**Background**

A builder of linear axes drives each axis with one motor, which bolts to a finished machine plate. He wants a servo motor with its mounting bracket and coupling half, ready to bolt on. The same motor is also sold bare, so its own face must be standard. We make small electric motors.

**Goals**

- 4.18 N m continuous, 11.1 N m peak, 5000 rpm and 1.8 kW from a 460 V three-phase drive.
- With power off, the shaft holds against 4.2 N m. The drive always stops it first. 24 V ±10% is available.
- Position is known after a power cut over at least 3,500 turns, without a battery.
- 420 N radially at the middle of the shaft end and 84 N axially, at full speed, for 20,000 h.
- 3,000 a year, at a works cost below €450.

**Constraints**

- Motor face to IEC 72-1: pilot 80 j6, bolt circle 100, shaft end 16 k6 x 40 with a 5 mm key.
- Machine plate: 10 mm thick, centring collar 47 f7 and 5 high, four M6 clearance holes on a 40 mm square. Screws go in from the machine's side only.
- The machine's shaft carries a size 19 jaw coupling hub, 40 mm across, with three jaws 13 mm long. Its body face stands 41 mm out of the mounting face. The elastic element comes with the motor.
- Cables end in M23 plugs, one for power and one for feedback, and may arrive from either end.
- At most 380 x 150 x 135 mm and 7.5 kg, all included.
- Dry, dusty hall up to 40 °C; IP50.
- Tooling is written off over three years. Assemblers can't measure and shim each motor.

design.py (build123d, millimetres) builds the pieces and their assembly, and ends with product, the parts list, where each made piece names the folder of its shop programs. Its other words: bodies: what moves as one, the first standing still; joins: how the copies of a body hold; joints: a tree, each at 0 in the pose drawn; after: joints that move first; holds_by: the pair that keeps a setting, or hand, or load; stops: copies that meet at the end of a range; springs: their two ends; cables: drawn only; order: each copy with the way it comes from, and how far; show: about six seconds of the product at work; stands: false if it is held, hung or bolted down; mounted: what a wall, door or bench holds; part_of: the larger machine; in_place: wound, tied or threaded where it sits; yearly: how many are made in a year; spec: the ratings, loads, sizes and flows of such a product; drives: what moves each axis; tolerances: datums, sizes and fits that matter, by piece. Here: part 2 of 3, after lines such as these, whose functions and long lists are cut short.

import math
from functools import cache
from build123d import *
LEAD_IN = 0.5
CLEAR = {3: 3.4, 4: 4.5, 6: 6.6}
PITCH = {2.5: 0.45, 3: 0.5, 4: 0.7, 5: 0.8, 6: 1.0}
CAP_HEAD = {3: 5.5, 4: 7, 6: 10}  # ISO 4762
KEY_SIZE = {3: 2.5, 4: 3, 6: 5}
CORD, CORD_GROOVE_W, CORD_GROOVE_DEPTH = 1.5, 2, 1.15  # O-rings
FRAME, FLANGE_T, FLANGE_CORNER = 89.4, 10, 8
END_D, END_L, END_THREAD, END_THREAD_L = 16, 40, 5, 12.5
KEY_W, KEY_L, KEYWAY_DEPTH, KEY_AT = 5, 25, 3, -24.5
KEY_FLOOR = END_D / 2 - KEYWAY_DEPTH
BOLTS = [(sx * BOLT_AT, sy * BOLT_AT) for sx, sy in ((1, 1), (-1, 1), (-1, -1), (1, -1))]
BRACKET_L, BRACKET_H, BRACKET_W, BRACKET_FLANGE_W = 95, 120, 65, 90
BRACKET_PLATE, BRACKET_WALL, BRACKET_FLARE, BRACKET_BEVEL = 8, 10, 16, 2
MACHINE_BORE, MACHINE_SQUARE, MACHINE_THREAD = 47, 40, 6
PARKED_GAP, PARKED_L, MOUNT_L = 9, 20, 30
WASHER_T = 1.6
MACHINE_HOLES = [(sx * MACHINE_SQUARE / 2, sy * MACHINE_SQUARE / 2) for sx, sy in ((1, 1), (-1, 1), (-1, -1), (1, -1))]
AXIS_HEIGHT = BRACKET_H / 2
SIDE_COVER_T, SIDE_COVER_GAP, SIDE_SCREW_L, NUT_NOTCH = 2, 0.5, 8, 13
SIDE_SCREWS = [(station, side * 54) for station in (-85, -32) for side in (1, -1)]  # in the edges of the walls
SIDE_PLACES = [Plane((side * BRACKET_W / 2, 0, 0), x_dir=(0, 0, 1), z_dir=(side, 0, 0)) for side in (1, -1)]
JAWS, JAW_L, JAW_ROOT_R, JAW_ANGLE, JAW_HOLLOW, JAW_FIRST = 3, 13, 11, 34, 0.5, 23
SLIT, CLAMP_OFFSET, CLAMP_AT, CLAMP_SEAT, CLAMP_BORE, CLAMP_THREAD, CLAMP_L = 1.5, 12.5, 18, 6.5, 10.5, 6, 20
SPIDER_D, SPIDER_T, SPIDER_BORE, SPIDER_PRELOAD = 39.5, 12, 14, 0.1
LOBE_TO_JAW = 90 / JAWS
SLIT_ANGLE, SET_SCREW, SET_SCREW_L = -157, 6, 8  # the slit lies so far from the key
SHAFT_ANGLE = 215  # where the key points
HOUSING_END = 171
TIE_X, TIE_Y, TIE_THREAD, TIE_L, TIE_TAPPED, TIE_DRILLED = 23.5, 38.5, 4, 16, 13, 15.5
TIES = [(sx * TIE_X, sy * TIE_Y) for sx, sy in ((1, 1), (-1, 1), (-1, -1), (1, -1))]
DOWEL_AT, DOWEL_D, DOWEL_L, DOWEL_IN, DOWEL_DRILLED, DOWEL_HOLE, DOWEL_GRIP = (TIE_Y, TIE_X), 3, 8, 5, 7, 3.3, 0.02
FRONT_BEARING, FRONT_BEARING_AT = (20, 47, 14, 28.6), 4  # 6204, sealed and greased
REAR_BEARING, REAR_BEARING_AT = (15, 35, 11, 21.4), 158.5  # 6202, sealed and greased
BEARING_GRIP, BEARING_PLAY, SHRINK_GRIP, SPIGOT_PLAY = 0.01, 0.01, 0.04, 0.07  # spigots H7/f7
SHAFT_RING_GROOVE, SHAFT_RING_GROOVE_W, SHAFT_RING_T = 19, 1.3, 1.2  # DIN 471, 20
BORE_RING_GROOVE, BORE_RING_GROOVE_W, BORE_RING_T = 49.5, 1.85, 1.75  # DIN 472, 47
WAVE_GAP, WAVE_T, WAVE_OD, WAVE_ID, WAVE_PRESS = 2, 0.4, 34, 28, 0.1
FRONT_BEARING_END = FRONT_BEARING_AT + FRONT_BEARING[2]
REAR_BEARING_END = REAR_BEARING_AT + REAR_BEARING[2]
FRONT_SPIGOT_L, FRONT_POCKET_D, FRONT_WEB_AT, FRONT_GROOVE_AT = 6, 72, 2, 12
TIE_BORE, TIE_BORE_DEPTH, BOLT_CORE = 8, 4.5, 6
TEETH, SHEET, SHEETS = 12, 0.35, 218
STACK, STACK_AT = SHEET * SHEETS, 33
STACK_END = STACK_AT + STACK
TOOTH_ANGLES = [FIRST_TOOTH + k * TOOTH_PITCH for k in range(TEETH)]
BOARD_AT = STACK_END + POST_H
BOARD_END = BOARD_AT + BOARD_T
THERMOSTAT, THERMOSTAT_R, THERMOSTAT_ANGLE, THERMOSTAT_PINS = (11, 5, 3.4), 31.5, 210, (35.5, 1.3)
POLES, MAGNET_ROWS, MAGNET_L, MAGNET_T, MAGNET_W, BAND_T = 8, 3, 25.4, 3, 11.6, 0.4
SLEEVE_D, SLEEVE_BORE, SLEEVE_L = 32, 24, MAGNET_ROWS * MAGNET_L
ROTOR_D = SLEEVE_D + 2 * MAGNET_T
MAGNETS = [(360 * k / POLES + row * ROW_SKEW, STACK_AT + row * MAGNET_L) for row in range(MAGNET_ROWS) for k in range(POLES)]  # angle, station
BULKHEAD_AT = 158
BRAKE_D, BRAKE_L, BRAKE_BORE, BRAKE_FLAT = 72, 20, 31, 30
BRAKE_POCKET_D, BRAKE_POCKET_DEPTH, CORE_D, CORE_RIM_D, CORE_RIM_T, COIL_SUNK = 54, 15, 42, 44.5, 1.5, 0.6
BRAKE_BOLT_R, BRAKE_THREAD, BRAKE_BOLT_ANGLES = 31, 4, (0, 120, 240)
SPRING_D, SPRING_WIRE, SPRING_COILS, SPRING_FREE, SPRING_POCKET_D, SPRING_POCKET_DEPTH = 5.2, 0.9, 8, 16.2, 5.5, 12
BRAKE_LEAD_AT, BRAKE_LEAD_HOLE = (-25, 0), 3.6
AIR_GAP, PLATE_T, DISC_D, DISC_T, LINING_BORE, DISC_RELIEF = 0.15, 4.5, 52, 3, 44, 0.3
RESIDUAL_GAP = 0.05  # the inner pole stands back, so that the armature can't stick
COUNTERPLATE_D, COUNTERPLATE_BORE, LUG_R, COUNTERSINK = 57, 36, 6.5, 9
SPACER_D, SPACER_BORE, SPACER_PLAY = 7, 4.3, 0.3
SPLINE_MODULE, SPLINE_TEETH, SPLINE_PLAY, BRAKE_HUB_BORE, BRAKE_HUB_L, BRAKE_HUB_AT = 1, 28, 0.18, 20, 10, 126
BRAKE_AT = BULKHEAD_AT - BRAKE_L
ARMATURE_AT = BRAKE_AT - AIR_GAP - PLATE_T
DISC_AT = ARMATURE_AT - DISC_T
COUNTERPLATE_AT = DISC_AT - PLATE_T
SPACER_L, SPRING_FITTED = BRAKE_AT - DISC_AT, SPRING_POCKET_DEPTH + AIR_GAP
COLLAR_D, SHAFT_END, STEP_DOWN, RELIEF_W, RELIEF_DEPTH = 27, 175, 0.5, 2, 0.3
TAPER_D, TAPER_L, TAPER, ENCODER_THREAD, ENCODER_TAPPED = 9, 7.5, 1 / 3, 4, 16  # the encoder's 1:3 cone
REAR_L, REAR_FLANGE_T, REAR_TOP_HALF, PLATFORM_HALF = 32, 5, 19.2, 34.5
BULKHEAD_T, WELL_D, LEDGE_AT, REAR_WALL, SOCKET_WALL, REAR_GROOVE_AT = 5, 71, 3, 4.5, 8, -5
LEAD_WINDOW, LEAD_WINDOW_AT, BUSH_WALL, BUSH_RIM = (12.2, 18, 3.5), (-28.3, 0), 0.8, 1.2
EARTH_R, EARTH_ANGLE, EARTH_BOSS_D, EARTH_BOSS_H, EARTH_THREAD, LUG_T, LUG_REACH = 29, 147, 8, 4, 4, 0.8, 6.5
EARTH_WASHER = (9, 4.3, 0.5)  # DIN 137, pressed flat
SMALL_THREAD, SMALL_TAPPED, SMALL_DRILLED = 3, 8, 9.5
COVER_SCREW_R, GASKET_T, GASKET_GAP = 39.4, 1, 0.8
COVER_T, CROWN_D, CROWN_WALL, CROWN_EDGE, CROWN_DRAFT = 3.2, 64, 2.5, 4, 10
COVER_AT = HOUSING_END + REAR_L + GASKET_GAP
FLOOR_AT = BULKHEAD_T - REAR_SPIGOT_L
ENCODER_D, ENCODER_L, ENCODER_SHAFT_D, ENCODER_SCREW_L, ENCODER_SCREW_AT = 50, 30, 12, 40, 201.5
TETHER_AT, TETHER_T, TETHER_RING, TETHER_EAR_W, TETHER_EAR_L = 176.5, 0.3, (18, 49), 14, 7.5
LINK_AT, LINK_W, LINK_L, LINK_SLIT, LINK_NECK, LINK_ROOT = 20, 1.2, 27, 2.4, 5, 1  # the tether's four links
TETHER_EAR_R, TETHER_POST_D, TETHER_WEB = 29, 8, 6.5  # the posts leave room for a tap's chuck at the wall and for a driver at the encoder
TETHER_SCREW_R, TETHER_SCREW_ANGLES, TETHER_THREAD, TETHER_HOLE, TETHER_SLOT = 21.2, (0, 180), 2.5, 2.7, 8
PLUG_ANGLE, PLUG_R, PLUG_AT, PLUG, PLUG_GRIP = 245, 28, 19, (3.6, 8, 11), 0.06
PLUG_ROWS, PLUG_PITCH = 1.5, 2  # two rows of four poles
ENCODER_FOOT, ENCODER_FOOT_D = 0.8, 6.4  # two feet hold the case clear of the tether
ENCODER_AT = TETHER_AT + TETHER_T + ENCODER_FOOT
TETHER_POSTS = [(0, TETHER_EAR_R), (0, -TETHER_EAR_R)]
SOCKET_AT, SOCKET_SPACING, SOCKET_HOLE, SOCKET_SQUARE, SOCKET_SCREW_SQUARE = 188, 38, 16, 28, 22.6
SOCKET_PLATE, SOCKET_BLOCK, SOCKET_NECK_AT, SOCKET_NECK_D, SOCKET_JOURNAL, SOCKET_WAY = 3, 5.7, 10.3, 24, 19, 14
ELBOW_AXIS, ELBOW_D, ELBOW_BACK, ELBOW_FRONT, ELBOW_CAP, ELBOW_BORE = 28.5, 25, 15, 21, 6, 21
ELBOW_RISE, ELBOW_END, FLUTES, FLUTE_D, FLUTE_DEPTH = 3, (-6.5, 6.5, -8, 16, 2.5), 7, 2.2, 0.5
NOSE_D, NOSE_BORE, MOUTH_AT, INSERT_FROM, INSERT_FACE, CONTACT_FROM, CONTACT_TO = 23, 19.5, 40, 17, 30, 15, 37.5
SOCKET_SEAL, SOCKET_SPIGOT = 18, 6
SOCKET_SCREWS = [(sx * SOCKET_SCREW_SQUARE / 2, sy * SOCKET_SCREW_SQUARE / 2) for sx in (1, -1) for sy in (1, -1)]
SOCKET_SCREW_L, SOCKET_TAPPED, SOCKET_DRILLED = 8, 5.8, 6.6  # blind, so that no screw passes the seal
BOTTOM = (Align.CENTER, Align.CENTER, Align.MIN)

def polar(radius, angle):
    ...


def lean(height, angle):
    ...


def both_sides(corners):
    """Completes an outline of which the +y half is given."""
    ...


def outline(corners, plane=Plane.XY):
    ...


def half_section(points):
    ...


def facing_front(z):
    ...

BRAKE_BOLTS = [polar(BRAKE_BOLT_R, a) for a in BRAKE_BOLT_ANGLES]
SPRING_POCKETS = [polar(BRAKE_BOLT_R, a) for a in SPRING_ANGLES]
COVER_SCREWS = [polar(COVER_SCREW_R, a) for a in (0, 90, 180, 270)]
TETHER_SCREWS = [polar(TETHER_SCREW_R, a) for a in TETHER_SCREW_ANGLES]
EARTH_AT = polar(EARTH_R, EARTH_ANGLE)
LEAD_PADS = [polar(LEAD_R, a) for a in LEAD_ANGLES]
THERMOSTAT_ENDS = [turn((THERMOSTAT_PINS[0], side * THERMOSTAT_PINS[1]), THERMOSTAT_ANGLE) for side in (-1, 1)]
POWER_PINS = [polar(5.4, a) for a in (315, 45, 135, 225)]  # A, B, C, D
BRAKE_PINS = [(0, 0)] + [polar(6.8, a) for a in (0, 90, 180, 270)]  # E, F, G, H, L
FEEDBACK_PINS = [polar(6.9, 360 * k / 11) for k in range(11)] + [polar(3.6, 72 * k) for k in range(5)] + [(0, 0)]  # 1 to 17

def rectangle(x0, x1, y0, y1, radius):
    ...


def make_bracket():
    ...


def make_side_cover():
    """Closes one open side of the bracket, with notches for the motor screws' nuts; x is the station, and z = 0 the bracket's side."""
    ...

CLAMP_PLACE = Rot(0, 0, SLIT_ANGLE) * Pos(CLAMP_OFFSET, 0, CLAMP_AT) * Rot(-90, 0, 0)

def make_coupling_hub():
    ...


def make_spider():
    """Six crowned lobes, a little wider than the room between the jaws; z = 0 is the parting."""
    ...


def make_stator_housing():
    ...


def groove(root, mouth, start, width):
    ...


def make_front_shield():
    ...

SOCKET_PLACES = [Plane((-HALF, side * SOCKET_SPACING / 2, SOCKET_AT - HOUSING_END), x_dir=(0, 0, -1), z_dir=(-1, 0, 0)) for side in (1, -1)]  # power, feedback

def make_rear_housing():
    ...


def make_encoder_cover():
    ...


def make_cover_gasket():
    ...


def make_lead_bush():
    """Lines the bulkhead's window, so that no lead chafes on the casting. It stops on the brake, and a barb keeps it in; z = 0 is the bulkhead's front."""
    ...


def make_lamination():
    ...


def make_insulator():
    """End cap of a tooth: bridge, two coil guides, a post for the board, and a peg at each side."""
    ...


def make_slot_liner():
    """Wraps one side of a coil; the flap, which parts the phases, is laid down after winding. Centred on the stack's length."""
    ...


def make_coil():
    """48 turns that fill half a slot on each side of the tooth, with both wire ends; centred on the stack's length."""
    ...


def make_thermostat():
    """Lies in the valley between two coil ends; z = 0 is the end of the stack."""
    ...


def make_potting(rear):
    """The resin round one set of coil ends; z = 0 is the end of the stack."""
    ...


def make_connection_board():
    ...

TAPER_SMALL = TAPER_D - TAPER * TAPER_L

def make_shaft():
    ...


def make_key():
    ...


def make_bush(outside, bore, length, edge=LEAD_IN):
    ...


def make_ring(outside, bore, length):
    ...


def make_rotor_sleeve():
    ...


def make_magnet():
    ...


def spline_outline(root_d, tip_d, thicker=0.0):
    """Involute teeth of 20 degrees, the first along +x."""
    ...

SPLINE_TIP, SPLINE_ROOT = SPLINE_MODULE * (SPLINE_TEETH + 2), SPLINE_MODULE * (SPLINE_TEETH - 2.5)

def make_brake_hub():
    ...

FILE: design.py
def make_friction_disc(stock=0.0):
    """Only its rim rubs; the rim's faces are pressed with stock and then turned, since they set the air gap."""
    rim = lambda z: (DISC_D - 2 * lean(z, 2), z)
    hub = LINING_BORE - 2 * DISC_RELIEF
    with BuildPart() as disc:
        revolve(half_section([(0, DISC_RELIEF), (hub, DISC_RELIEF), (LINING_BORE + 2 * stock, -stock), rim(-stock), rim(DISC_T + stock),
                              (LINING_BORE + 2 * stock, DISC_T + stock), (hub, DISC_T - DISC_RELIEF), (0, DISC_T - DISC_RELIEF)]), Axis.Z)
        extrude(spline_outline(SPLINE_ROOT + 0.9, SPLINE_TIP + 0.4, SPLINE_PLAY), DISC_T, mode=Mode.SUBTRACT)
    return disc.part


BRAKE_ROOM = [(BRAKE_POCKET_D + 2 * LEAD_IN, 0), (BRAKE_POCKET_D, LEAD_IN), (BRAKE_POCKET_D, BRAKE_POCKET_DEPTH), (CORE_D, BRAKE_POCKET_DEPTH), (CORE_D, BRAKE_L - CORE_RIM_T - 0.3),
              (CORE_D + 0.6, BRAKE_L - CORE_RIM_T), (CORE_RIM_D + 0.4, BRAKE_L - CORE_RIM_T), (CORE_RIM_D + 0.4, BRAKE_L)]
BRAKE_OUTSIDE = [(BRAKE_D - 2 * LEAD_IN, 0), (BRAKE_D, LEAD_IN), (BRAKE_D, BRAKE_L - LEAD_IN), (BRAKE_D - 2 * LEAD_IN, BRAKE_L)]
CORE_SEAT = CORE_D + SHRINK_GRIP
CORE_OUTSIDE = [(CORE_D - 1.1, RESIDUAL_GAP), (CORE_D - 0.5, RESIDUAL_GAP + 0.3), (CORE_D - 0.5, BRAKE_POCKET_DEPTH - 1), (CORE_SEAT, BRAKE_POCKET_DEPTH), (CORE_SEAT, BRAKE_L - CORE_RIM_T),
                (CORE_RIM_D, BRAKE_L - CORE_RIM_T), (CORE_RIM_D, BRAKE_L)]


def make_brake_body():
    with BuildPart() as body:
        revolve(half_section(BRAKE_OUTSIDE + BRAKE_ROOM[::-1]), Axis.Z)
        split(bisect_by=Plane.YZ.offset(-BRAKE_FLAT))  # the leads' channel
        with Locations(SPRING_POCKETS):
            Cylinder(SPRING_POCKET_D / 2, SPRING_POCKET_DEPTH, align=BOTTOM, mode=Mode.SUBTRACT)
        with Locations(BRAKE_BOLTS):
            Hole(BRAKE_THREAD / 2)
        with Locations(BRAKE_LEAD_AT):
            Hole(BRAKE_LEAD_HOLE / 2)
    return body.part


def make_brake_core():
    with BuildPart() as core:
        revolve(half_section([*CORE_OUTSIDE, (BRAKE_BORE, BRAKE_L), (BRAKE_BORE, RESIDUAL_GAP + LEAD_IN), (BRAKE_BORE + 2 * LEAD_IN, RESIDUAL_GAP)]), Axis.Z)
    return core.part


def armature_outline():
    with BuildSketch() as plate:
        Circle(BRAKE_D / 2)
        split(bisect_by=Plane.YZ.offset(-BRAKE_FLAT))
        with PolarLocations(BRAKE_BOLT_R + SPACER_D / 2, len(BRAKE_BOLTS)):
            SlotCenterToCenter(SPACER_D, SPACER_D + SPACER_PLAY, mode=Mode.SUBTRACT)
        fillet(plate.vertices().filter_by(lambda v: math.hypot(v.X, v.Y) > BRAKE_D / 2 - 0.1 and abs(v.Y) > 1), 1)
        Circle(BRAKE_BORE / 2 + 0.5, mode=Mode.SUBTRACT)
    return plate.sketch


def make_armature():
    with BuildPart() as armature:
        extrude(armature_outline(), PLATE_T)
    return armature.part


def counterplate_outline():
    with BuildSketch() as plate:
        Circle(COUNTERPLATE_D / 2)
        with Locations(BRAKE_BOLTS):
            Circle(LUG_R)
        fillet(plate.vertices().filter_by(lambda v: abs(math.hypot(v.X, v.Y) - COUNTERPLATE_D / 2) < 0.01), 3)
        Circle(COUNTERPLATE_BORE / 2, mode=Mode.SUBTRACT)
    return plate.sketch


def make_counterplate():
    with BuildPart() as plate:
        extrude(counterplate_outline(), PLATE_T)
        with Locations(facing_front(0)), Locations(BRAKE_BOLTS):
            CounterSinkHole(CLEAR[BRAKE_THREAD] / 2, COUNTERSINK / 2, counter_sink_angle=90)
    return plate.part


def make_brake_spacer():
    return make_ring(SPACER_D, SPACER_BORE, SPACER_L)


def make_brake_spring():
    return make_ring(SPRING_D, SPRING_D - 2 * SPRING_WIRE, SPRING_FITTED)


# ---------------------------------------------------------------- encoder
def tether_outline():
    """A stiff ring between four slender links, which hold the encoder against turning and let it follow the shaft in every other way.
    Two carry the encoder's feet, and two the ears, in whose slots its zero is trimmed."""
    ear = both_sides([(LINK_AT, LINK_NECK / 2, 0), *[(TETHER_EAR_R + side * TETHER_EAR_L / 2, TETHER_EAR_W / 2, 3) for side in (-1, 1)]])
    with BuildSketch() as tether:
        Circle(TETHER_RING[1] / 2)
        Rectangle(2 * LINK_AT + LINK_W, 2 * LINK_AT + LINK_W, mode=Mode.INTERSECT)
        with PolarLocations(LINK_AT - (LINK_W + LINK_SLIT) / 2, 4):
            SlotOverall(LINK_L, LINK_SLIT, rotation=90, mode=Mode.SUBTRACT)
        with PolarLocations(0, len(TETHER_POSTS), 90):
            add(outline(ear))
        with Locations(TETHER_SCREWS):
            Circle(ENCODER_FOOT_D / 2)
        fillet(tether.vertices().filter_by(lambda v: LINK_AT - LINK_W < math.hypot(v.X, v.Y) < LINK_AT + LINK_W), LINK_ROOT)
        Circle(TETHER_RING[0] / 2, mode=Mode.SUBTRACT)
        with Locations(TETHER_POSTS):
            SlotOverall(TETHER_SLOT, CLEAR[3], mode=Mode.SUBTRACT)
        with Locations(TETHER_SCREWS):
            Circle(TETHER_HOLE / 2, mode=Mode.SUBTRACT)
    return tether.sketch


def make_encoder_tether():
    with BuildPart() as tether:
        extrude(tether_outline(), TETHER_T)
    return tether.part


ENCODER_DISC = (18, 3, 8)  # the shaft's flange inside the case: diameter, from, to


def make_encoder_case():
    d, start, end = ENCODER_DISC
    bore = ENCODER_SHAFT_D + 0.1
    with BuildPart() as case:
        revolve(half_section([(bore, 0), (ENCODER_D - 1, 0), (ENCODER_D - 1, 8), (ENCODER_D, 8), (ENCODER_D, ENCODER_L - 1.5), (ENCODER_D - 3, ENCODER_L), (22, ENCODER_L),
                              (bore, ENCODER_L - 2.5), (bore, end + 0.05), (d + 0.2, end + 0.05), (d + 0.2, start - 0.05), (bore, start - 0.05)]), Axis.Z)
        with Locations(Rot(0, 0, PLUG_ANGLE) * Pos(PLUG_R, 0, PLUG_AT)):
            with Locations((-0.6, 2, 0)):
                Box(PLUG[0] + 3.2, PLUG[1] - 2, PLUG[2] + 2)
            Box(*PLUG, mode=Mode.SUBTRACT)
            with Locations((PLUG[0] / 2, 0, 2)):
                Box(1, PLUG[1], 1.5, mode=Mode.SUBTRACT)
        with Locations(Plane.XY.offset(-ENCODER_FOOT)), Locations(TETHER_SCREWS):
            Cylinder(ENCODER_FOOT_D / 2, ENCODER_FOOT, align=BOTTOM)
            Cylinder(TETHER_THREAD / 2, 7, align=BOTTOM, mode=Mode.SUBTRACT)
    return case.part


def make_encoder_shaft():
    d, start, end = ENCODER_DISC
    cone, seat, top = SHAFT_END - ENCODER_AT, ENCODER_SCREW_AT - ENCODER_AT, ENCODER_L - 3
    with BuildPart() as shaft:
        revolve(half_section([(4.3, cone - TAPER_L + 0.6), (TAPER_SMALL + 0.6 * TAPER, cone - TAPER_L + 0.6), (TAPER_D + TAPER, cone + 1), (ENCODER_SHAFT_D, cone + 1), (ENCODER_SHAFT_D, start),
                              (d, start), (d, end), (ENCODER_SHAFT_D, end), (ENCODER_SHAFT_D, top), (7.6, top), (7.6, seat), (4.3, seat)]), Axis.Z)
    return shaft.part


def make_encoder_plug():
    with BuildPart() as plug:
        Box(*PLUG[:2], PLUG[2] + PLUG_GRIP)
        with Locations((PLUG[0] / 2, 0, 2)):
            Box(1, PLUG[1], 1.5)  # its key
    return plug.part


def make_earth_lug():
    with BuildPart() as lug:
        with BuildSketch():
            Circle(4)
            Rectangle(LUG_REACH + 0.5, 4, align=(Align.MIN, Align.CENTER))
            Circle(2.15, mode=Mode.SUBTRACT)
        extrude(amount=LUG_T)
        with Locations((LUG_REACH, 0, 0)):
            Cylinder(1.8, 7, align=BOTTOM)
            with Locations((0, 0, 2)):
                Cylinder(1.25, 5, align=BOTTOM, mode=Mode.SUBTRACT)
    return lug.part


# ---------------------------------------------------------------- sockets
ELBOW_PLANE = Plane((0, 0, ELBOW_AXIS), x_dir=(0, 1, 0), z_dir=(1, 0, 0))


def swivel_section(play):
    """The journal on which the elbow turns, with the bead that keeps it on."""
    d, z = SOCKET_JOURNAL + 2 * play, SOCKET_NECK_AT
    return [(0, z), (d, z), (d, z + 2 - play), (d + 1, z + 2 - play), (d + 1, z + 3.5 + play), (d, z + 3.5 + play), (d, z + 5 + play), (0, z + 5 + play)]


def make_socket_flange():
    with BuildPart() as flange:
        with BuildSketch():
            RectangleRounded(SOCKET_SQUARE, SOCKET_SQUARE, 2.7)
        extrude(amount=SOCKET_BLOCK)
        with Locations((0, 0, SOCKET_BLOCK)):
            Cone(SOCKET_SQUARE / 2 - 0.2, SOCKET_NECK_D / 2, SOCKET_NECK_AT - SOCKET_BLOCK, align=BOTTOM)
        revolve(half_section(swivel_section(0)), Axis.Z)
        revolve(half_section([(0, 0), (SOCKET_HOLE - 0.2, 0), (SOCKET_HOLE - 0.2, LEAD_IN - SOCKET_SPIGOT), (SOCKET_HOLE - 1, -SOCKET_SPIGOT), (0, -SOCKET_SPIGOT)]), Axis.Z)
        revolve(groove(SOCKET_SEAL - 0.4, SOCKET_SEAL - 0.4 + 2 * CORD_GROOVE_W, 0, CORD_GROOVE_DEPTH), Axis.Z, mode=Mode.SUBTRACT)
        Hole(SOCKET_WAY / 2)
        with Locations(SOCKET_SCREWS):
            Hole(1.6)
            with Locations((0, 0, SOCKET_PLATE)):
                Cylinder(3.1, SOCKET_NECK_AT, align=BOTTOM, mode=Mode.SUBTRACT)
    return flange.part


def elbow_section(x, rise):
    r = ELBOW_D / 2
    return outline(rectangle(-r, r, -r, r + rise, r - 0.5), ELBOW_PLANE.offset(x))


def make_socket_elbow():
    """Round at the nose; its outer side rises toward the back, where it narrows to the cap's face."""
    r, rear = ELBOW_D / 2, ELBOW_CAP - ELBOW_BACK
    with BuildPart() as elbow:
        loft([outline(rectangle(*ELBOW_END), ELBOW_PLANE.offset(-ELBOW_BACK)), elbow_section(rear, ELBOW_RISE), elbow_section(ELBOW_FRONT, 0)], ruled=True)
        with Locations((0, 0, SOCKET_NECK_AT)):
            Cylinder(SOCKET_NECK_D / 2, ELBOW_AXIS - SOCKET_NECK_AT, align=BOTTOM)
            with Locations((-ELBOW_BACK, 0, 0.7)):  # its heel
                Box(ELBOW_CAP, 8, 8, align=(Align.MIN, Align.CENTER, Align.MIN))
        with BuildSketch(ELBOW_PLANE.offset(rear - 2)):
            with Locations((0, ELBOW_RISE)), PolarLocations(r + FLUTE_D / 2 - FLUTE_DEPTH, FLUTES, 0, 180, endpoint=True):
                Circle(FLUTE_D / 2)
        extrude(amount=ELBOW_FRONT - rear, dir=(ELBOW_FRONT - rear, 0, -ELBOW_RISE), mode=Mode.SUBTRACT)
        revolve(half_section(swivel_section(0.02)), Axis.Z, mode=Mode.SUBTRACT)
        Cylinder(SOCKET_WAY / 2 + 1, ELBOW_AXIS, align=BOTTOM, mode=Mode.SUBTRACT)
        with Locations(ELBOW_PLANE.offset(rear)):
            Cylinder(ELBOW_BORE / 2, MOUTH_AT, align=BOTTOM, mode=Mode.SUBTRACT)
    return elbow.part


def make_socket_nose():
    """M23 x 1 with the three tracks of the quarter-turn lock; along its own z from the swivel's axis."""
    lands = [p for k in range(5) for p in ((NOSE_D, ELBOW_FRONT + 7 + 2 * k), (NOSE_D - 0.9, ELBOW_FRONT + 7.5 + 2 * k), (NOSE_D, ELBOW_FRONT + 8 + 2 * k))]
    with BuildPart() as nose:
        revolve(half_section([(NOSE_BORE, INSERT_FROM), (ELBOW_BORE, INSERT_FROM), (ELBOW_BORE, ELBOW_FRONT), (NOSE_D + 0.8, ELBOW_FRONT), (NOSE_D + 0.8, ELBOW_FRONT + 3.5),
                              (NOSE_D - 1.5, ELBOW_FRONT + 3.5), (NOSE_D - 1.5, ELBOW_FRONT + 5.5), (NOSE_D, ELBOW_FRONT + 5.5), *lands, (NOSE_D, MOUTH_AT - 1.5), (NOSE_D - 1.2, MOUTH_AT), (NOSE_BORE, MOUTH_AT)]), Axis.Z)
        with Locations((0, 0, ELBOW_FRONT + 4.5)), PolarLocations(NOSE_D / 2, 3, 30):
            Box(1.4, 3.5, MOUTH_AT, align=BOTTOM, mode=Mode.SUBTRACT)
    return nose.part


def make_insert(*contacts):
    with BuildPart() as insert:
        revolve(half_section([(0, INSERT_FROM), (NOSE_BORE, INSERT_FROM), (NOSE_BORE, MOUTH_AT - 2), (NOSE_BORE - 1.6, MOUTH_AT - 2), (NOSE_BORE - 1.6, INSERT_FACE), (0, INSERT_FACE)]), Axis.Z)
        with Locations(Rot(0, 0, 20) * Pos(NOSE_BORE / 2 - 1, 0, INSERT_FACE)):
            Box(1.4, 1.5, MOUTH_AT - 2 - INSERT_FACE, align=BOTTOM)  # its key
        for places, d in contacts:
            with Locations(places):
                Hole(d / 2)
    return insert.part


def make_contact(d):
    with BuildPart() as contact:
        revolve(half_section([(0, CONTACT_FROM), (1.4 * d, CONTACT_FROM), (1.4 * d, INSERT_FROM), (d, INSERT_FROM), (d, CONTACT_TO - d / 2), (d / 2, CONTACT_TO), (0, CONTACT_TO)]), Axis.Z)
    return contact.part


# ---------------------------------------------------------------- standard parts
def make_screw(d, length, head, key, depth):
    """head: the head's half section from its underside to the top of its rim."""
    top = head[-1][1]
    with BuildPart() as screw:
        revolve(half_section([(0, -length), (0.8 * d, -length), (d, 0.1 * d - length), *head, (0, top)]), Axis.Z)
        with BuildSketch(Plane.XY.offset(top)):
            RegularPolygon(key / 2, 6, major_radius=False)
        extrude(amount=-depth, mode=Mode.SUBTRACT)
    return screw.part


def make_cap_screw(d, length):
    head = CAP_HEAD[d]
    return make_screw(d, length, [(d, 0), (head, 0), (head, 0.9 * d), (0.9 * head, d)], KEY_SIZE[d], 0.55 * d)


def make_button_screw(d, length):
    return make_screw(d, length, [(d, 0), (1.9 * d, 0), (1.9 * d, 0.1 * d), (1.55 * d, 0.35 * d), (0.95 * d, 0.55 * d)], 2 if d == 3 else 1.5, 0.35 * d)


def make_countersunk_screw(length):
    return make_screw(4, length, [(4, -2.48), (8.96, 0)], 2.5, 1.7)


def make_lock_nut():
    with BuildPart() as nut:
        with BuildSketch():
            RegularPolygon(5, 6, major_radius=False)
        extrude(amount=7)
        revolve(half_section([(6, 0), (10, 0), (11.6, 0.65), (11.6, 4.55), (10, 5.2), (9.4, 5.2), (9.4, 6.3), (8, 7), (6, 7)]), Axis.Z, mode=Mode.INTERSECT)
    return nut.part


def make_o_ring(bore):
    with BuildPart() as ring:
        Torus((bore + CORD) / 2, CORD / 2)
    return ring.part


def make_retaining_ring(groove_d, width, thickness):
    """width is negative for a ring in a bore."""
    lug = groove_d / 2 + 0.65 * width
    with BuildPart() as ring:
        with BuildSketch():
            Circle(max(groove_d, groove_d + 2 * width) / 2)
            with Locations([polar(lug, side * 230 / lug) for side in (-1, 1)]):
                Circle(0.6 * abs(width))
            with BuildSketch(mode=Mode.SUBTRACT):
                Circle(min(groove_d, groove_d + 2 * width) / 2)
            Rectangle(groove_d, 3.5, align=(Align.MIN, Align.CENTER), mode=Mode.SUBTRACT)
            with Locations([polar(lug - 0.1 * width, side * 230 / lug) for side in (-1, 1)]):
                Circle(0.25 * abs(width), mode=Mode.SUBTRACT)
        extrude(amount=thickness)
    return ring.part


def make_wave_spring():
    """Three waves, drawn a little higher than their room."""
    rise = (WAVE_GAP + 2 * WAVE_PRESS - WAVE_T) / 2
    rims = [Edge.make_spline([Vector(*polar(d / 2, a), rise * (1 + math.cos(math.radians(3 * a)))) for a in range(0, 360, 10)], periodic=True) for d in (WAVE_ID, WAVE_OD)]
    with BuildPart() as spring:
        add(Solid.extrude(Face.make_surface_from_curves(*rims), (0, 0, WAVE_T)))
    return spring.part


def make_inner_ring(bearing):
    return make_ring(bearing[3], bearing[0], bearing[2])


def make_outer_ring(bearing):
    return make_bush(bearing[1], bearing[3] + 0.6, bearing[2], 0.3)


def make_dowel():
    with BuildPart() as dowel:
        Cylinder(DOWEL_D / 2, DOWEL_L, align=BOTTOM)
        chamfer(dowel.edges().filter_by(GeomType.CIRCLE), 0.3)
    return dowel.part


# ---------------------------------------------------------------- places
MOTOR = Plane((0, 0, AXIS_HEIGHT), x_dir=(0, 1, 0), z_dir=(1, 0, 0)).location
ROTOR = MOTOR * Rot(0, 0, SHAFT_ANGLE)
SOCKETS = [MOTOR * Pos(0, 0, HOUSING_END) * place.location for place in SOCKET_PLACES]
MOUTHS = [socket * ELBOW_PLANE.location for socket in SOCKETS]
FLIP = Rot(180, 0, 0)
LUG_PLACE = Pos(*EARTH_AT, HOUSING_END + FLOOR_AT + EARTH_BOSS_H) * Rot(0, 0, EARTH_ANGLE - 110)
PLUG_PLACE = Rot(0, 0, PLUG_ANGLE) * Pos(PLUG_R, 0, ENCODER_AT + PLUG_AT)
SEGMENTS = [MOTOR * Rot(0, 0, a) * Pos(0, 0, STACK_AT + STACK / 2) for a in TOOTH_ANGLES]


def at(z, xy=(0, 0)):
    return MOTOR * Pos(*xy, z)


if __name__ == "__main__":
    lamination, insulator, liner, coil, magnet = make_lamination(), make_insulator(), make_slot_liner(), make_coil(), make_magnet()
    flange, elbow, nose, power_contact, signal_contact = make_socket_flange(), make_socket_elbow(), make_socket_nose(), make_contact(2), make_contact(1)
    tie_screw, dowel, spacer, spring = make_cap_screw(TIE_THREAD, TIE_L), make_dowel(), make_brake_spacer(), make_brake_spring()
    assembly = Compound(children=[
        MOTOR * make_bracket(),  # Bracket-1
        *[MOTOR * place.location * make_side_cover() for place in SIDE_PLACES],  # Side cover
        *[MOTOR * place.location * Pos(*xy, SIDE_COVER_T) * make_button_screw(3, SIDE_SCREW_L) for place in SIDE_PLACES for xy in SIDE_SCREWS],  # Side screw
        *[at(FLANGE_T, xy) * make_cap_screw(6, MOUNT_L) for xy in BOLTS],  # Motor screw
        *[at(-BRACKET_PLATE, xy) * FLIP * make_ring(12, 6.4, WASHER_T) for xy in BOLTS],  # Washer
        *[at(-BRACKET_PLATE - WASHER_T, xy) * FLIP * make_lock_nut() for xy in BOLTS],  # Lock nut
        *[at(-BRACKET_L - PARKED_GAP, xy) * FLIP * make_cap_screw(MACHINE_THREAD, PARKED_L) for xy in MACHINE_HOLES],  # Machine screw
        *[at(-BRACKET_L - PARKED_GAP, xy) * make_ring(11, 6.4, WASHER_T) for xy in MACHINE_HOLES],  # Machine washer
        ROTOR * Pos(0, 0, -END_L) * make_coupling_hub(),  # Coupling hub-1
        ROTOR * Pos(0, 0, -END_L) * CLAMP_PLACE * Pos(0, 0, CLAMP_SEAT) * make_cap_screw(CLAMP_THREAD, CLAMP_L),  # Clamp screw-1
        ROTOR * Pos(KEY_FLOOR + KEY_W + SET_SCREW_L, 0, CLAMP_AT - END_L) * Rot(0, 90, 0) * make_screw(SET_SCREW, SET_SCREW_L, [(SET_SCREW, 0)], 3, 3),  # Set screw-1
        ROTOR * Pos(0, 0, -END_L - SPIDER_T / 2) * Rot(0, 0, SLIT_ANGLE + JAW_FIRST - LOBE_TO_JAW) * make_spider(),  # Spider-1
        MOTOR * make_front_shield(),  # Front shield-1
        at(FLANGE_T) * make_stator_housing(),  # Stator housing-1
        at(HOUSING_END) * make_rear_housing(),  # Rear housing-1
        at(COVER_AT - (GASKET_T + GASKET_GAP) / 2) * make_cover_gasket(),  # Cover gasket-1
        at(COVER_AT) * make_encoder_cover(),  # Encoder cover-1
        *[at(TIE_BORE_DEPTH, xy) * FLIP * tie_screw for xy in TIES],  # Body screw
        *[at(HOUSING_END + REAR_FLANGE_T, xy) * tie_screw for xy in TIES],  # Body screw
        *[at(z, DOWEL_AT) * dowel for z in (FLANGE_T + DOWEL_IN - DOWEL_L, HOUSING_END - DOWEL_IN)],  # Dowel
        *[at(COVER_AT + COVER_T, xy) * make_button_screw(3, 10) for xy in COVER_SCREWS],  # Cover screw
        at(FRONT_GROOVE_AT + CORD_GROOVE_W / 2) * make_o_ring(76.5),  # Front seal-1
        at(HOUSING_END + REAR_GROOVE_AT + CORD_GROOVE_W / 2) * make_o_ring(78),  # Rear seal-1
        *[segment * Pos(0, 0, k * SHEET - STACK / 2) * lamination for segment in SEGMENTS for k in range(SHEETS)],  # Lamination
        *[segment * end * Pos(0, 0, STACK / 2) * insulator for segment in SEGMENTS for end in (FLIP, Pos())],  # Insulator
        *[segment * side * liner for segment in SEGMENTS for side in (FLIP, Pos())],  # Slot liner
        *[segment * coil for segment in SEGMENTS],  # Coil
        at(STACK_END) * Rot(0, 0, THERMOSTAT_ANGLE) * make_thermostat(),  # Thermostat-1
        at(STACK_AT) * FLIP * make_potting(rear=False),  # Front potting-1
        at(STACK_END) * make_potting(rear=True),  # Rear potting-1
        at(BOARD_AT) * make_connection_board(),  # Connection board-1
        ROTOR * make_shaft(),  # Shaft-1
        ROTOR * Pos(KEY_FLOOR, 0, KEY_AT) * make_key(),  # Key-1
        ROTOR * Pos(0, 0, STACK_AT) * make_rotor_sleeve(),  # Rotor sleeve-1
        *[ROTOR * Rot(0, 0, angle) * Pos(0, 0, z) * magnet for angle, z in MAGNETS],  # Magnet
        ROTOR * Pos(0, 0, STACK_AT) * make_ring(ROTOR_D + 2 * BAND_T, ROTOR_D, SLEEVE_L),  # Rotor band-1
        at(FRONT_BEARING_AT) * make_inner_ring(FRONT_BEARING),  # Front bearing inner-1
        at(FRONT_BEARING_AT) * make_outer_ring(FRONT_BEARING),  # Front bearing outer-1
        at(FRONT_BEARING_AT - SHAFT_RING_T) * make_retaining_ring(SHAFT_RING_GROOVE, 3, SHAFT_RING_T),  # Shaft ring-1
        at(FRONT_BEARING_END) * make_retaining_ring(BORE_RING_GROOVE, -4.4, BORE_RING_T),  # Bore ring-1
        at(REAR_BEARING_AT) * make_inner_ring(REAR_BEARING),  # Rear bearing inner-1
        at(REAR_BEARING_AT) * make_outer_ring(REAR_BEARING),  # Rear bearing outer-1
        at(REAR_BEARING_END - WAVE_PRESS) * make_wave_spring(),  # Wave spring-1
        ROTOR * Pos(0, 0, BRAKE_HUB_AT) * make_brake_hub(),  # Brake hub-1
        ROTOR * Pos(0, 0, DISC_AT) * make_friction_disc(),  # Friction disc-1
        at(BRAKE_AT) * make_brake_body(),  # Brake body-1
        at(BRAKE_AT) * make_brake_core(),  # Brake core-1
        at(BRAKE_AT + COIL_SUNK) * make_ring(BRAKE_POCKET_D - 0.4, CORE_D + 0.4, BRAKE_POCKET_DEPTH - COIL_SUNK),  # Brake coil-1
        *[at(BRAKE_AT - AIR_GAP, xy) * spring for xy in SPRING_POCKETS],  # Brake spring
        at(ARMATURE_AT) * make_armature(),  # Armature-1
        *[at(DISC_AT, xy) * spacer for xy in BRAKE_BOLTS],  # Brake spacer
        at(COUNTERPLATE_AT) * make_counterplate(),  # Counterplate-1
        *[at(COUNTERPLATE_AT, xy) * FLIP * make_countersunk_screw(20) for xy in BRAKE_BOLTS],  # Counterplate screw
        *[at(HOUSING_END + FLOOR_AT, xy) * make_cap_screw(BRAKE_THREAD, 12) for xy in BRAKE_BOLTS],  # Brake screw
        at(BULKHEAD_AT, LEAD_WINDOW_AT) * make_lead_bush(),  # Lead bush-1
        at(BRAKE_AT + BRAKE_POCKET_DEPTH, BRAKE_LEAD_AT) * make_ring(BRAKE_LEAD_HOLE, BRAKE_LEAD_HOLE - 0.7, BRAKE_L - BRAKE_POCKET_DEPTH),  # Lead sleeve-1
        at(ENCODER_AT) * make_encoder_case(),  # Encoder case-1
        at(ENCODER_AT) * make_encoder_shaft(),  # Encoder shaft-1
        at(ENCODER_SCREW_AT) * make_cap_screw(ENCODER_THREAD, ENCODER_SCREW_L),  # Encoder screw-1
        at(TETHER_AT) * make_encoder_tether(),  # Encoder tether-1
        *[at(TETHER_AT, xy) * FLIP * make_button_screw(TETHER_THREAD, 5) for xy in TETHER_SCREWS],  # Case screw
        *[at(TETHER_AT + TETHER_T, xy) * make_cap_screw(3, 6) for xy in TETHER_POSTS],  # Tether screw
        MOTOR * PLUG_PLACE * make_encoder_plug(),  # Encoder plug-1
        MOTOR * LUG_PLACE * make_earth_lug(),  # Earth lug-1
        MOTOR * LUG_PLACE * Pos(0, 0, LUG_T) * make_ring(*EARTH_WASHER),  # Earth washer-1
        MOTOR * LUG_PLACE * Pos(0, 0, LUG_T + EARTH_WASHER[2]) * make_cap_screw(EARTH_THREAD, 8),  # Earth screw-1
        *[socket * flange for socket in SOCKETS],  # Socket flange
        *[socket * Pos(0, 0, CORD_GROOVE_DEPTH / 2) * make_o_ring(SOCKET_SEAL) for socket in SOCKETS],  # Socket seal
        *[socket * Pos(*xy, SOCKET_PLATE) * make_cap_screw(SMALL_THREAD, SOCKET_SCREW_L) for socket in SOCKETS for xy in SOCKET_SCREWS],  # Socket screw
        *[socket * elbow for socket in SOCKETS],  # Socket elbow
        *[mouth * nose for mouth in MOUTHS],  # Socket nose
        MOUTHS[0] * make_insert((POWER_PINS, 2), (BRAKE_PINS, 1)),  # Power insert-1
        MOUTHS[1] * make_insert((FEEDBACK_PINS, 1)),  # Feedback insert-1
        *[MOUTHS[0] * Pos(*xy) * power_contact for xy in POWER_PINS],  # Power contact
        *[mouth * Pos(*xy) * signal_contact for mouth, pins in zip(MOUTHS, (BRAKE_PINS, FEEDBACK_PINS)) for xy in pins],  # Signal contact
    ])


# ---------------------------------------------------------------- product
def copies(name, last, first=1, step=1):
    return [f"{name}-{k}" for k in range(first, last + 1, step)]


def point(place, x=0.0, y=0.0, z=0.0):
    return [round(v, 3) for v in (place * Pos(x, y, z)).position]


def way(place, x, y, z):
    return [round(b - a, 3) for a, b in zip(point(place), point(place, *Vector(x, y, z).normalized()))]


def put(names, side, travel):
    return {"put": [names] if isinstance(names, str) else names, "from": side, "travel": travel}


def group(name, *steps):
    return {"group": name, "steps": list(steps)}


def made(folder, material, finish, **more):
    return {"folder": folder, "material": material, "finish": finish, **more}


def bought(name, material, finish, grams, **more):
    return {"bought": name, "material": material, "finish": finish, "grams": grams, **more}


def wire(d, colour, inside, socket, pin):
    """A lead through the points inside the motor, each (x, y, station, direction), then up a socket to the contact at pin."""
    body, y, z = SOCKET_BODIES[socket], pin[0], pin[1]
    through = [["frame", point(MOTOR, *p[:3]), way(MOTOR, *p[3])] for p in inside]
    through += [["frame", point(SOCKETS[socket], -0.7 * z, 0.7 * y, height), way(SOCKETS[socket], 0, 0, 1)] for height in (-SOCKET_WALL, SOCKET_NECK_AT + 5)]
    return {"d": d, "finish": f"{colour} plastic", "through": through + [[body, point(MOUTHS[socket], y, z, CONTACT_FROM), way(MOUTHS[socket], 0, 0, 1)]]}


def past_brake(start, lane, bend):
    """From the board along the brake's flat, through the bulkhead's window, and round toward a socket."""
    return [(*start, BOARD_END, BACK), (*lane, BRAKE_AT, BACK), (*lane, HOUSING_END + FLOOR_AT, BACK), bend]

def between_faces(datum, face, band):
    """The tolerance of a length from one flat face to another; each is given by a (diameter, z) on it."""
    return {"datums": [[0, datum[0] / 2, datum[1]]], "features": [{"at": [0, face[0] / 2, face[1]], "place": band}]}


def segment_steps(k):
    """Stack one tooth, cap and line it, and wind it."""
    return group(f"segment {k + 1}", {"put": [STACKS[k][0]]}, *[put(sheet, REAR, 2) for sheet in STACKS[k][1:]],
                 put(f"Insulator-{2 * k + 1}", FRONT, 6), put(f"Insulator-{2 * k + 2}", REAR, 6),
                 put(f"Slot liner-{2 * k + 1}", way(SEGMENTS[k], 0, -1, 0), 10), put(f"Slot liner-{2 * k + 2}", way(SEGMENTS[k], 0, 1, 0), 10),
                 {"put": [f"Coil-{k + 1}"], "in_place": "wound"})


FRONT, REAR, NEAR, BACK = [-1, 0, 0], [1, 0, 0], [0, -1, 0], (0, 0, 1)
STACKS = [copies("Lamination", (k + 1) * SHEETS, k * SHEETS + 1) for k in range(TEETH)]
SOCKET_BODIES = ("power elbow", "feedback elbow")
POWER_ELBOW = ["Socket elbow-1", "Socket nose-1", "Power insert-1", *copies("Power contact", 4), *copies("Signal contact", 5)]
FEEDBACK_ELBOW = ["Socket elbow-2", "Socket nose-2", "Feedback insert-1", *copies("Signal contact", 22, 6)]
SOCKET = "M23 angled rotatable socket, quarter-turn lock, 630 V 28 A"
ENCODER = "multi-turn absolute encoder, 1024 sin/cos periods, 4096 turns, RS-485, 7 to 12 V 80 mA, 1:3 cone"
BLACK, BLACK_STEEL, ZINC_STEEL = "#17181f paint", "blackened steel", "zinc steel"
LEAD_IN_AT = HOUSING_END + 8
# The encoder's cores, as feedback contact and colour: sine pair, cosine pair, data pair, 9 V and its return
ENCODER_CORES = [(1, "white"), (2, "brown"), (3, "orange"), (4, "black"), (5, "grey"), (6, "purple"), (11, "red"), (12, "blue")]
PLUG_POLES = [(row * PLUG_ROWS / 2, -PLUG[1] / 2, (k - 1.5) * PLUG_PITCH) for k in range(4) for row in (-1, 1)]

product = {
    "name": "AC servo motor with brake, absolute encoder and coupling bracket",
    "yearly": 3000,
    "pieces": {
        "Bracket": made("bracket", "aluminium 6061-T6", "anodised aluminium", threads=[{"male": False, "d": MACHINE_THREAD, "pitch": 1, "from": [x, y, -BRACKET_L], "to": [x, y, BRACKET_PLATE - BRACKET_L]} for x, y in MACHINE_HOLES]),
        "Side cover": made("side_cover", "aluminium 6061-T6", "anodised aluminium"),
        "Coupling hub": made("coupling_hub", "aluminium 7075-T6", "aluminium"),
        "Spider": made("spider", "TPU", "#a01428 plastic"),
        "Front shield": made("front_shield", "aluminium A380", BLACK),
        "Stator housing": made("stator_housing", "aluminium 6063-T6", BLACK),
        "Rear housing": made("rear_housing", "aluminium A380", BLACK),
        "Encoder cover": made("encoder_cover", "aluminium A380", BLACK),
        "Cover gasket": made("cover_gasket", "rubber NBR", "black rubber"),
        "Lamination": made("lamination", "electrical steel M270-35A", "steel"),  # the strip comes with bonding varnish on both faces, which insulates the sheets
        "Insulator": made("insulator", "PPS-GF40", "#d8d2bc plastic"),
        "Slot liner": made("slot_liner", "aramid", "white plastic"),  # paper, 0.25 mm
        "Lead bush": made("lead_bush", "rubber NBR", "black rubber"),
        "Connection board": made("connection_board", "FR4", "green"),
        "Shaft": made("shaft", "steel C45", "steel"),
        "Rotor sleeve": made("rotor_sleeve", "structural steel S355", "steel"),
        "Brake hub": made("brake_hub", "alloy steel 42CrMo4", BLACK_STEEL),
        "Friction disc": made("friction_disc", "bakelite", "#3a3028 plastic"),  # phenolic friction compound
        "Brake body": made("brake_body", "mild steel S235", ZINC_STEEL),
        "Brake core": made("brake_core", "mild steel S235", ZINC_STEEL),
        "Armature": made("armature", "mild steel S235", "steel"),
        "Counterplate": made("counterplate", "mild steel S235", "steel"),
        "Brake spacer": made("brake_spacer", "stainless steel 303", "stainless steel"),
        "Brake spring": made("brake_spring", "spring steel", "steel"),
        "Encoder tether": made("encoder_tether", "stainless spring steel 301", "stainless steel"),
        "Coil": bought("enamelled copper wire 0.8 mm, class H, 48 turns, 0.31 ohm", "copper", "copper", 40),
        "Brake coil": bought("self-bonding enamelled copper wire 0.25 mm, 870 turns, 24 V 12.5 W", "copper", "copper", 58),  # wound and baked on a mandrel
        "Front potting": bought("ceramic-filled epoxy potting resin, front cap", "epoxy", "#4a4038 plastic", 42),  # both caps are one pour, which fills the slots too
        "Rear potting": bought("ceramic-filled epoxy potting resin, rear cap", "epoxy", "#4a4038 plastic", 42),
        "Thermostat": bought("winding thermostat 150 C, normally closed, 250 V 2 A", "steel", "white plastic", 1),
        "Magnet": bought("NdFeB arc magnet N45SH, R19 x R16 x 11.6 x 25.4", "NdFeB", "nickel", 6.7),
        "Rotor band": bought("aramid roving in epoxy", "aramid", "#c8a83c plastic", 5, flexible=True),  # limp as it is wound, stiff once cured
        "Lead sleeve": bought("silicone insulating sleeve, bore 3", "silicone", "white rubber", 0.02),
        "Key": bought("parallel key DIN 6885 A 5 x 5 x 25", "steel", "steel", 4.7),
        "Front bearing inner": {"bought": "BEARING 6204", "grams": 35},
        "Front bearing outer": {"bought": "BEARING 6204", "grams": 71},
        "Rear bearing inner": {"bought": "BEARING 6202", "grams": 15},
        "Rear bearing outer": {"bought": "BEARING 6202", "grams": 30},
        "Shaft ring": bought("retaining ring (circlip) DIN 471 20 x 1.2", "spring steel", BLACK_STEEL, 1.3, flexible=True),
        "Bore ring": bought("retaining ring (circlip) DIN 472 47 x 1.75", "spring steel", BLACK_STEEL, 7.5, flexible=True),
        "Wave spring": bought("wave washer 34 x 28 x 0.4, free height 3.2, 65 N", "spring steel", BLACK_STEEL, 1, flexible=True),
        "Encoder case": bought(ENCODER, "aluminium", "aluminium", 120, threads=[{"male": False, "d": TETHER_THREAD, "pitch": PITCH[TETHER_THREAD], "from": [x, y, -ENCODER_FOOT], "to": [x, y, 6]} for x, y in TETHER_SCREWS]),
        "Encoder shaft": bought(ENCODER, "stainless steel", "stainless steel", 25),
        "Encoder plug": bought("keyed crimp plug, 8 poles", "PA6", "#2858c0 plastic", 1),
        "Earth lug": bought("ring terminal M4 for 1.5 mm2, angled, tinned copper", "copper", "tin", 0.6),
        "Socket flange": bought(SOCKET, "zinc", "#23242e paint", 24),
        "Socket elbow": bought(SOCKET, "zinc", "#23242e paint", 55),
        "Socket nose": bought(SOCKET, "brass", "nickel", 17),
        "Power insert": bought(SOCKET, "PA6-GF30", "#a8402a plastic", 5),
        "Feedback insert": bought(SOCKET, "PA6-GF30", "#303236 plastic", 5),
        "Power contact": bought(SOCKET, "brass", "gold", 0.7),
        "Signal contact": bought(SOCKET, "brass", "gold", 0.2),
        "Front seal": {"bought": "ORING 76.5x1.5", "material": "rubber NBR"},
        "Rear seal": {"bought": "ORING 78x1.5", "material": "rubber NBR"},
        "Socket seal": {"bought": f"ORING {SOCKET_SEAL}x1.5", "material": "rubber NBR"},
        # Screws without a lock nut or a spring washer are set with thread-locking compound
        "Dowel": {"bought": f"ISO2338 {DOWEL_D}x{DOWEL_L}"},
        "Motor screw": {"bought": f"ISO4762 M6x{MOUNT_L}", "finish": "stainless steel"},
        "Washer": {"bought": "ISO7089 M6", "finish": "stainless steel"},
        "Lock nut": {"bought": "ISO7040 M6", "finish": "stainless steel"},
        "Machine screw": {"bought": f"ISO4762 M6x{PARKED_L}", "finish": "stainless steel"},  # parked; in use they clamp the machine's plate
        "Machine washer": bought("small washer ISO 7092 for M6", "stainless steel", "stainless steel", 0.8),
        "Clamp screw": {"bought": f"ISO4762 M6x{CLAMP_L}", "finish": BLACK_STEEL},
        "Set screw": {"bought": f"ISO4026 M6x{SET_SCREW_L}", "finish": BLACK_STEEL},
        "Body screw": {"bought": f"ISO4762 M4x{TIE_L}", "finish": BLACK_STEEL},
        "Cover screw": {"bought": "ISO7380 M3x10", "finish": BLACK_STEEL},
        "Side screw": {"bought": f"ISO7380 M3x{SIDE_SCREW_L}", "finish": BLACK_STEEL},
        "Counterplate screw": {"bought": "ISO10642 M4x20"},
        "Brake screw": {"bought": "ISO4762 M4x12"},
        "Encoder screw": {"bought": f"ISO4762 M4x{ENCODER_SCREW_L}"},
        "Case screw": {"bought": "ISO7380 M2.5x5"},
        "Tether screw": {"bought": "ISO4762 M3x6"},
        "Earth washer": {"bought": "DIN137 M4"},
        "Earth screw": {"bought": "ISO4762 M4x8"},
        "Socket screw": {"bought": f"ISO4762 M3x{SOCKET_SCREW_L}", "finish": BLACK_STEEL},
    },
    "bodies": {  # the friction disc also floats along its hub by the air gap
        "frame": ["Stator housing-1"],
        "rotor": ["Shaft-1", "Key-1", "Rotor sleeve-1", *copies("Magnet", POLES * MAGNET_ROWS), "Rotor band-1", "Front bearing inner-1", "Rear bearing inner-1", "Shaft ring-1",
                  "Brake hub-1", "Friction disc-1", "Encoder shaft-1", "Encoder screw-1", "Coupling hub-1", "Clamp screw-1", "Set screw-1", "Spider-1"],
        "armature": ["Armature-1"],
        "power elbow": POWER_ELBOW,
        "feedback elbow": FEEDBACK_ELBOW,
    },
    "joins": [
        *[[upper, lower, "glue"] for stack in STACKS for lower, upper in zip(stack, stack[1:])],
        *[[stack[SHEETS // 2], "Stator housing-1", "glue"] for stack in STACKS],
        *[[f"Coil-{k // 2 + 1}", f"Insulator-{k + 1}", "tie"] for k in range(2 * TEETH)],
        # The potting resin is the glue of insulators, liners, coils and thermostat
        *[[f"Insulator-{k + 1}", STACKS[k // 2][-(k % 2)], "glue"] for k in range(2 * TEETH)],
        *[[f"Slot liner-{k + 1}", f"Coil-{k // 2 + 1}", "glue"] for k in range(2 * TEETH)],
        *[[coil, "Connection board-1", "solder"] for coil in copies("Coil", TEETH)],
        *[[coil, potting, "glue"] for coil in copies("Coil", TEETH) for potting in ("Front potting-1", "Rear potting-1")],
        ["Thermostat-1", "Rear potting-1", "glue"],
        *[[dowel, "Stator housing-1", "press"] for dowel in copies("Dowel", 2)],
        *[[piece, "Shaft-1", "press"] for piece in ("Rotor sleeve-1", "Brake hub-1", "Front bearing inner-1", "Rear bearing inner-1")],  # sleeve and hub are shrunk on hot
        *[[magnet, "Rotor sleeve-1", "glue"] for magnet in copies("Magnet", POLES * MAGNET_ROWS)],
        *[["Rotor band-1", magnet, "glue"] for magnet in copies("Magnet", POLES * MAGNET_ROWS)],
        ["Shaft ring-1", "Shaft-1", "snap"],
        ["Bore ring-1", "Front shield-1", "snap"],
        ["Brake core-1", "Brake body-1", "press"],
        ["Brake coil-1", "Brake body-1", "glue"],
        ["Lead sleeve-1", "Brake body-1", "glue"],
        ["Lead bush-1", "Rear housing-1", "snap"],
        ["Encoder plug-1", "Encoder case-1", "press"],  # held by its contacts and latch
        ["Coupling hub-1", "Shaft-1", "clamp"],
        ["Spider-1", "Coupling hub-1", "press"],
    ],
    "joints": [
        {"name": "shaft", "type": "hinge", "on": "frame", "moves": "rotor", "at": point(MOTOR, z=FRONT_BEARING_END), "axis": REAR, "after": {"brake": AIR_GAP}},
        {"name": "brake", "type": "slide", "on": "frame", "moves": "armature", "at": point(MOTOR, z=ARMATURE_AT), "axis": REAR, "range": [0, AIR_GAP]},
        {"name": "power socket", "type": "hinge", "on": "frame", "moves": "power elbow", "at": point(SOCKETS[0], z=SOCKET_NECK_AT), "axis": [0, 1, 0], "range": [0, 180],
         "holds_by": ["Socket elbow-1", "Socket flange-1"]},
        {"name": "feedback socket", "type": "hinge", "on": "frame", "moves": "feedback elbow", "at": point(SOCKETS[1], z=SOCKET_NECK_AT), "axis": NEAR, "range": [0, 180],
         "holds_by": ["Socket elbow-2", "Socket flange-2"]},
    ],
    "stops": [{"joint": "brake", "at": 0, "between": ["Armature-1", "Friction disc-1"]}, {"joint": "brake", "at": AIR_GAP, "between": ["Armature-1", "Brake body-1"]}],
    "springs": [{"copy": f"Brake spring-{k + 1}", "from": ["armature", point(MOTOR, *xy, BRAKE_AT - AIR_GAP)], "to": ["frame", point(MOTOR, *xy, BRAKE_AT + SPRING_POCKET_DEPTH)]}
                for k, xy in enumerate(SPRING_POCKETS)],
    # 4 coils x 48 turns a phase link 0.115 Wb when hot: 1.5 x 4 pole pairs x 0.115 Wb x 6.1 A = 4.2 N m; 19 A give 11.1 N m with saturation
    "drives": [{"joint": "shaft", "by": ["Coil-1", "Magnet-1"], "rated": 4.18, "peak": 11.1, "speed": 5000 * 6, "brake": True}],
    # Supplies, all from the drive in its cabinet:
    #   460 V three-phase, 6.1 A continuous and 19 A peak: power contacts A, B, C -> 1.5 mm2 leads -> connection board -> twelve coils in star
    #   protective earth: power contact D -> 1.5 mm2 lead -> earth lug on the rear housing; joint faces and screw seats are left bare and carry it on
    #   24 V 0.5 A from the brake relay, which has the suppressor: power contacts F, G -> brake coil; the springs close the brake when it drops
    #   9 V 80 mA, with sine, cosine and RS-485 pairs back: feedback contacts 1 to 6, 11, 12 -> eight 0.14 mm2 cores, twisted in pairs -> encoder plug
    #   motor temperature input, 24 V 10 mA: feedback contacts 13, 14 -> thermostat
    #   fuses and the overload trip are in the drive; the stop button acts on the drive's safe torque-off and on the brake relay
    "cables": [
        wire(2.4, "brown", past_brake(LEAD_PADS[0], (-32, -1), (-28.5, 10, LEAD_IN_AT, (0, 1, 1.2))), 0, POWER_PINS[0]),
        wire(2.4, "black", past_brake(LEAD_PADS[1], (-32, 2), (-31, 11.5, LEAD_IN_AT - 1.5, (0, 1, 1.2))), 0, POWER_PINS[1]),
        wire(2.4, "blue", past_brake(LEAD_PADS[2], (-31.8, 5), (-28, 17, LEAD_IN_AT, (0, 1, 1.5))), 0, POWER_PINS[2]),
        wire(2.4, "green", [(*point(LUG_PLACE, LUG_REACH, 0, 3), BACK), (*point(LUG_PLACE, LUG_REACH, 0, 7), BACK)], 0, POWER_PINS[3]),
        *[wire(1.3, colour, [(BRAKE_LEAD_AT[0], y, BRAKE_AT + BRAKE_POCKET_DEPTH, BACK), (BRAKE_LEAD_AT[0], y, HOUSING_END + FLOOR_AT, BACK), (-27, 6 + y, HOUSING_END + 4, (-0.3, 1, 1))], 0, BRAKE_PINS[pin])
          for colour, y, pin in (("red", -0.7, 1), ("white", 0.7, 2))],
        *[wire(1.3, "white", past_brake(end, (-31.8, lane), (-31, lane - 7, LEAD_IN_AT, (0, -1, 1.2))), 1, FEEDBACK_PINS[pin]) for end, lane, pin in zip(THERMOSTAT_ENDS, (-4, -6), (12, 13))],
        *[wire(1, colour, [(*point(PLUG_PLACE, *pole), way(PLUG_PLACE, 0, -1, 0))], 1, FEEDBACK_PINS[contact - 1]) for pole, (contact, colour) in zip(PLUG_POLES, ENCODER_CORES)],
    ],
    "order": [
        group("stator",
              *[step for k in range(TEETH) for step in (segment_steps(k), put(f"@segment {k + 1}", REAR, 110))],
              put("Thermostat-1", REAR, 15), put("Connection board-1", REAR, 10), {"put": ["Front potting-1", "Rear potting-1"], "in_place": "poured"}),
        {"put": ["Stator housing-1"]},
        put("@stator", REAR, 160),
        put("Dowel-1", FRONT, 10),
        put("Dowel-2", REAR, 10),
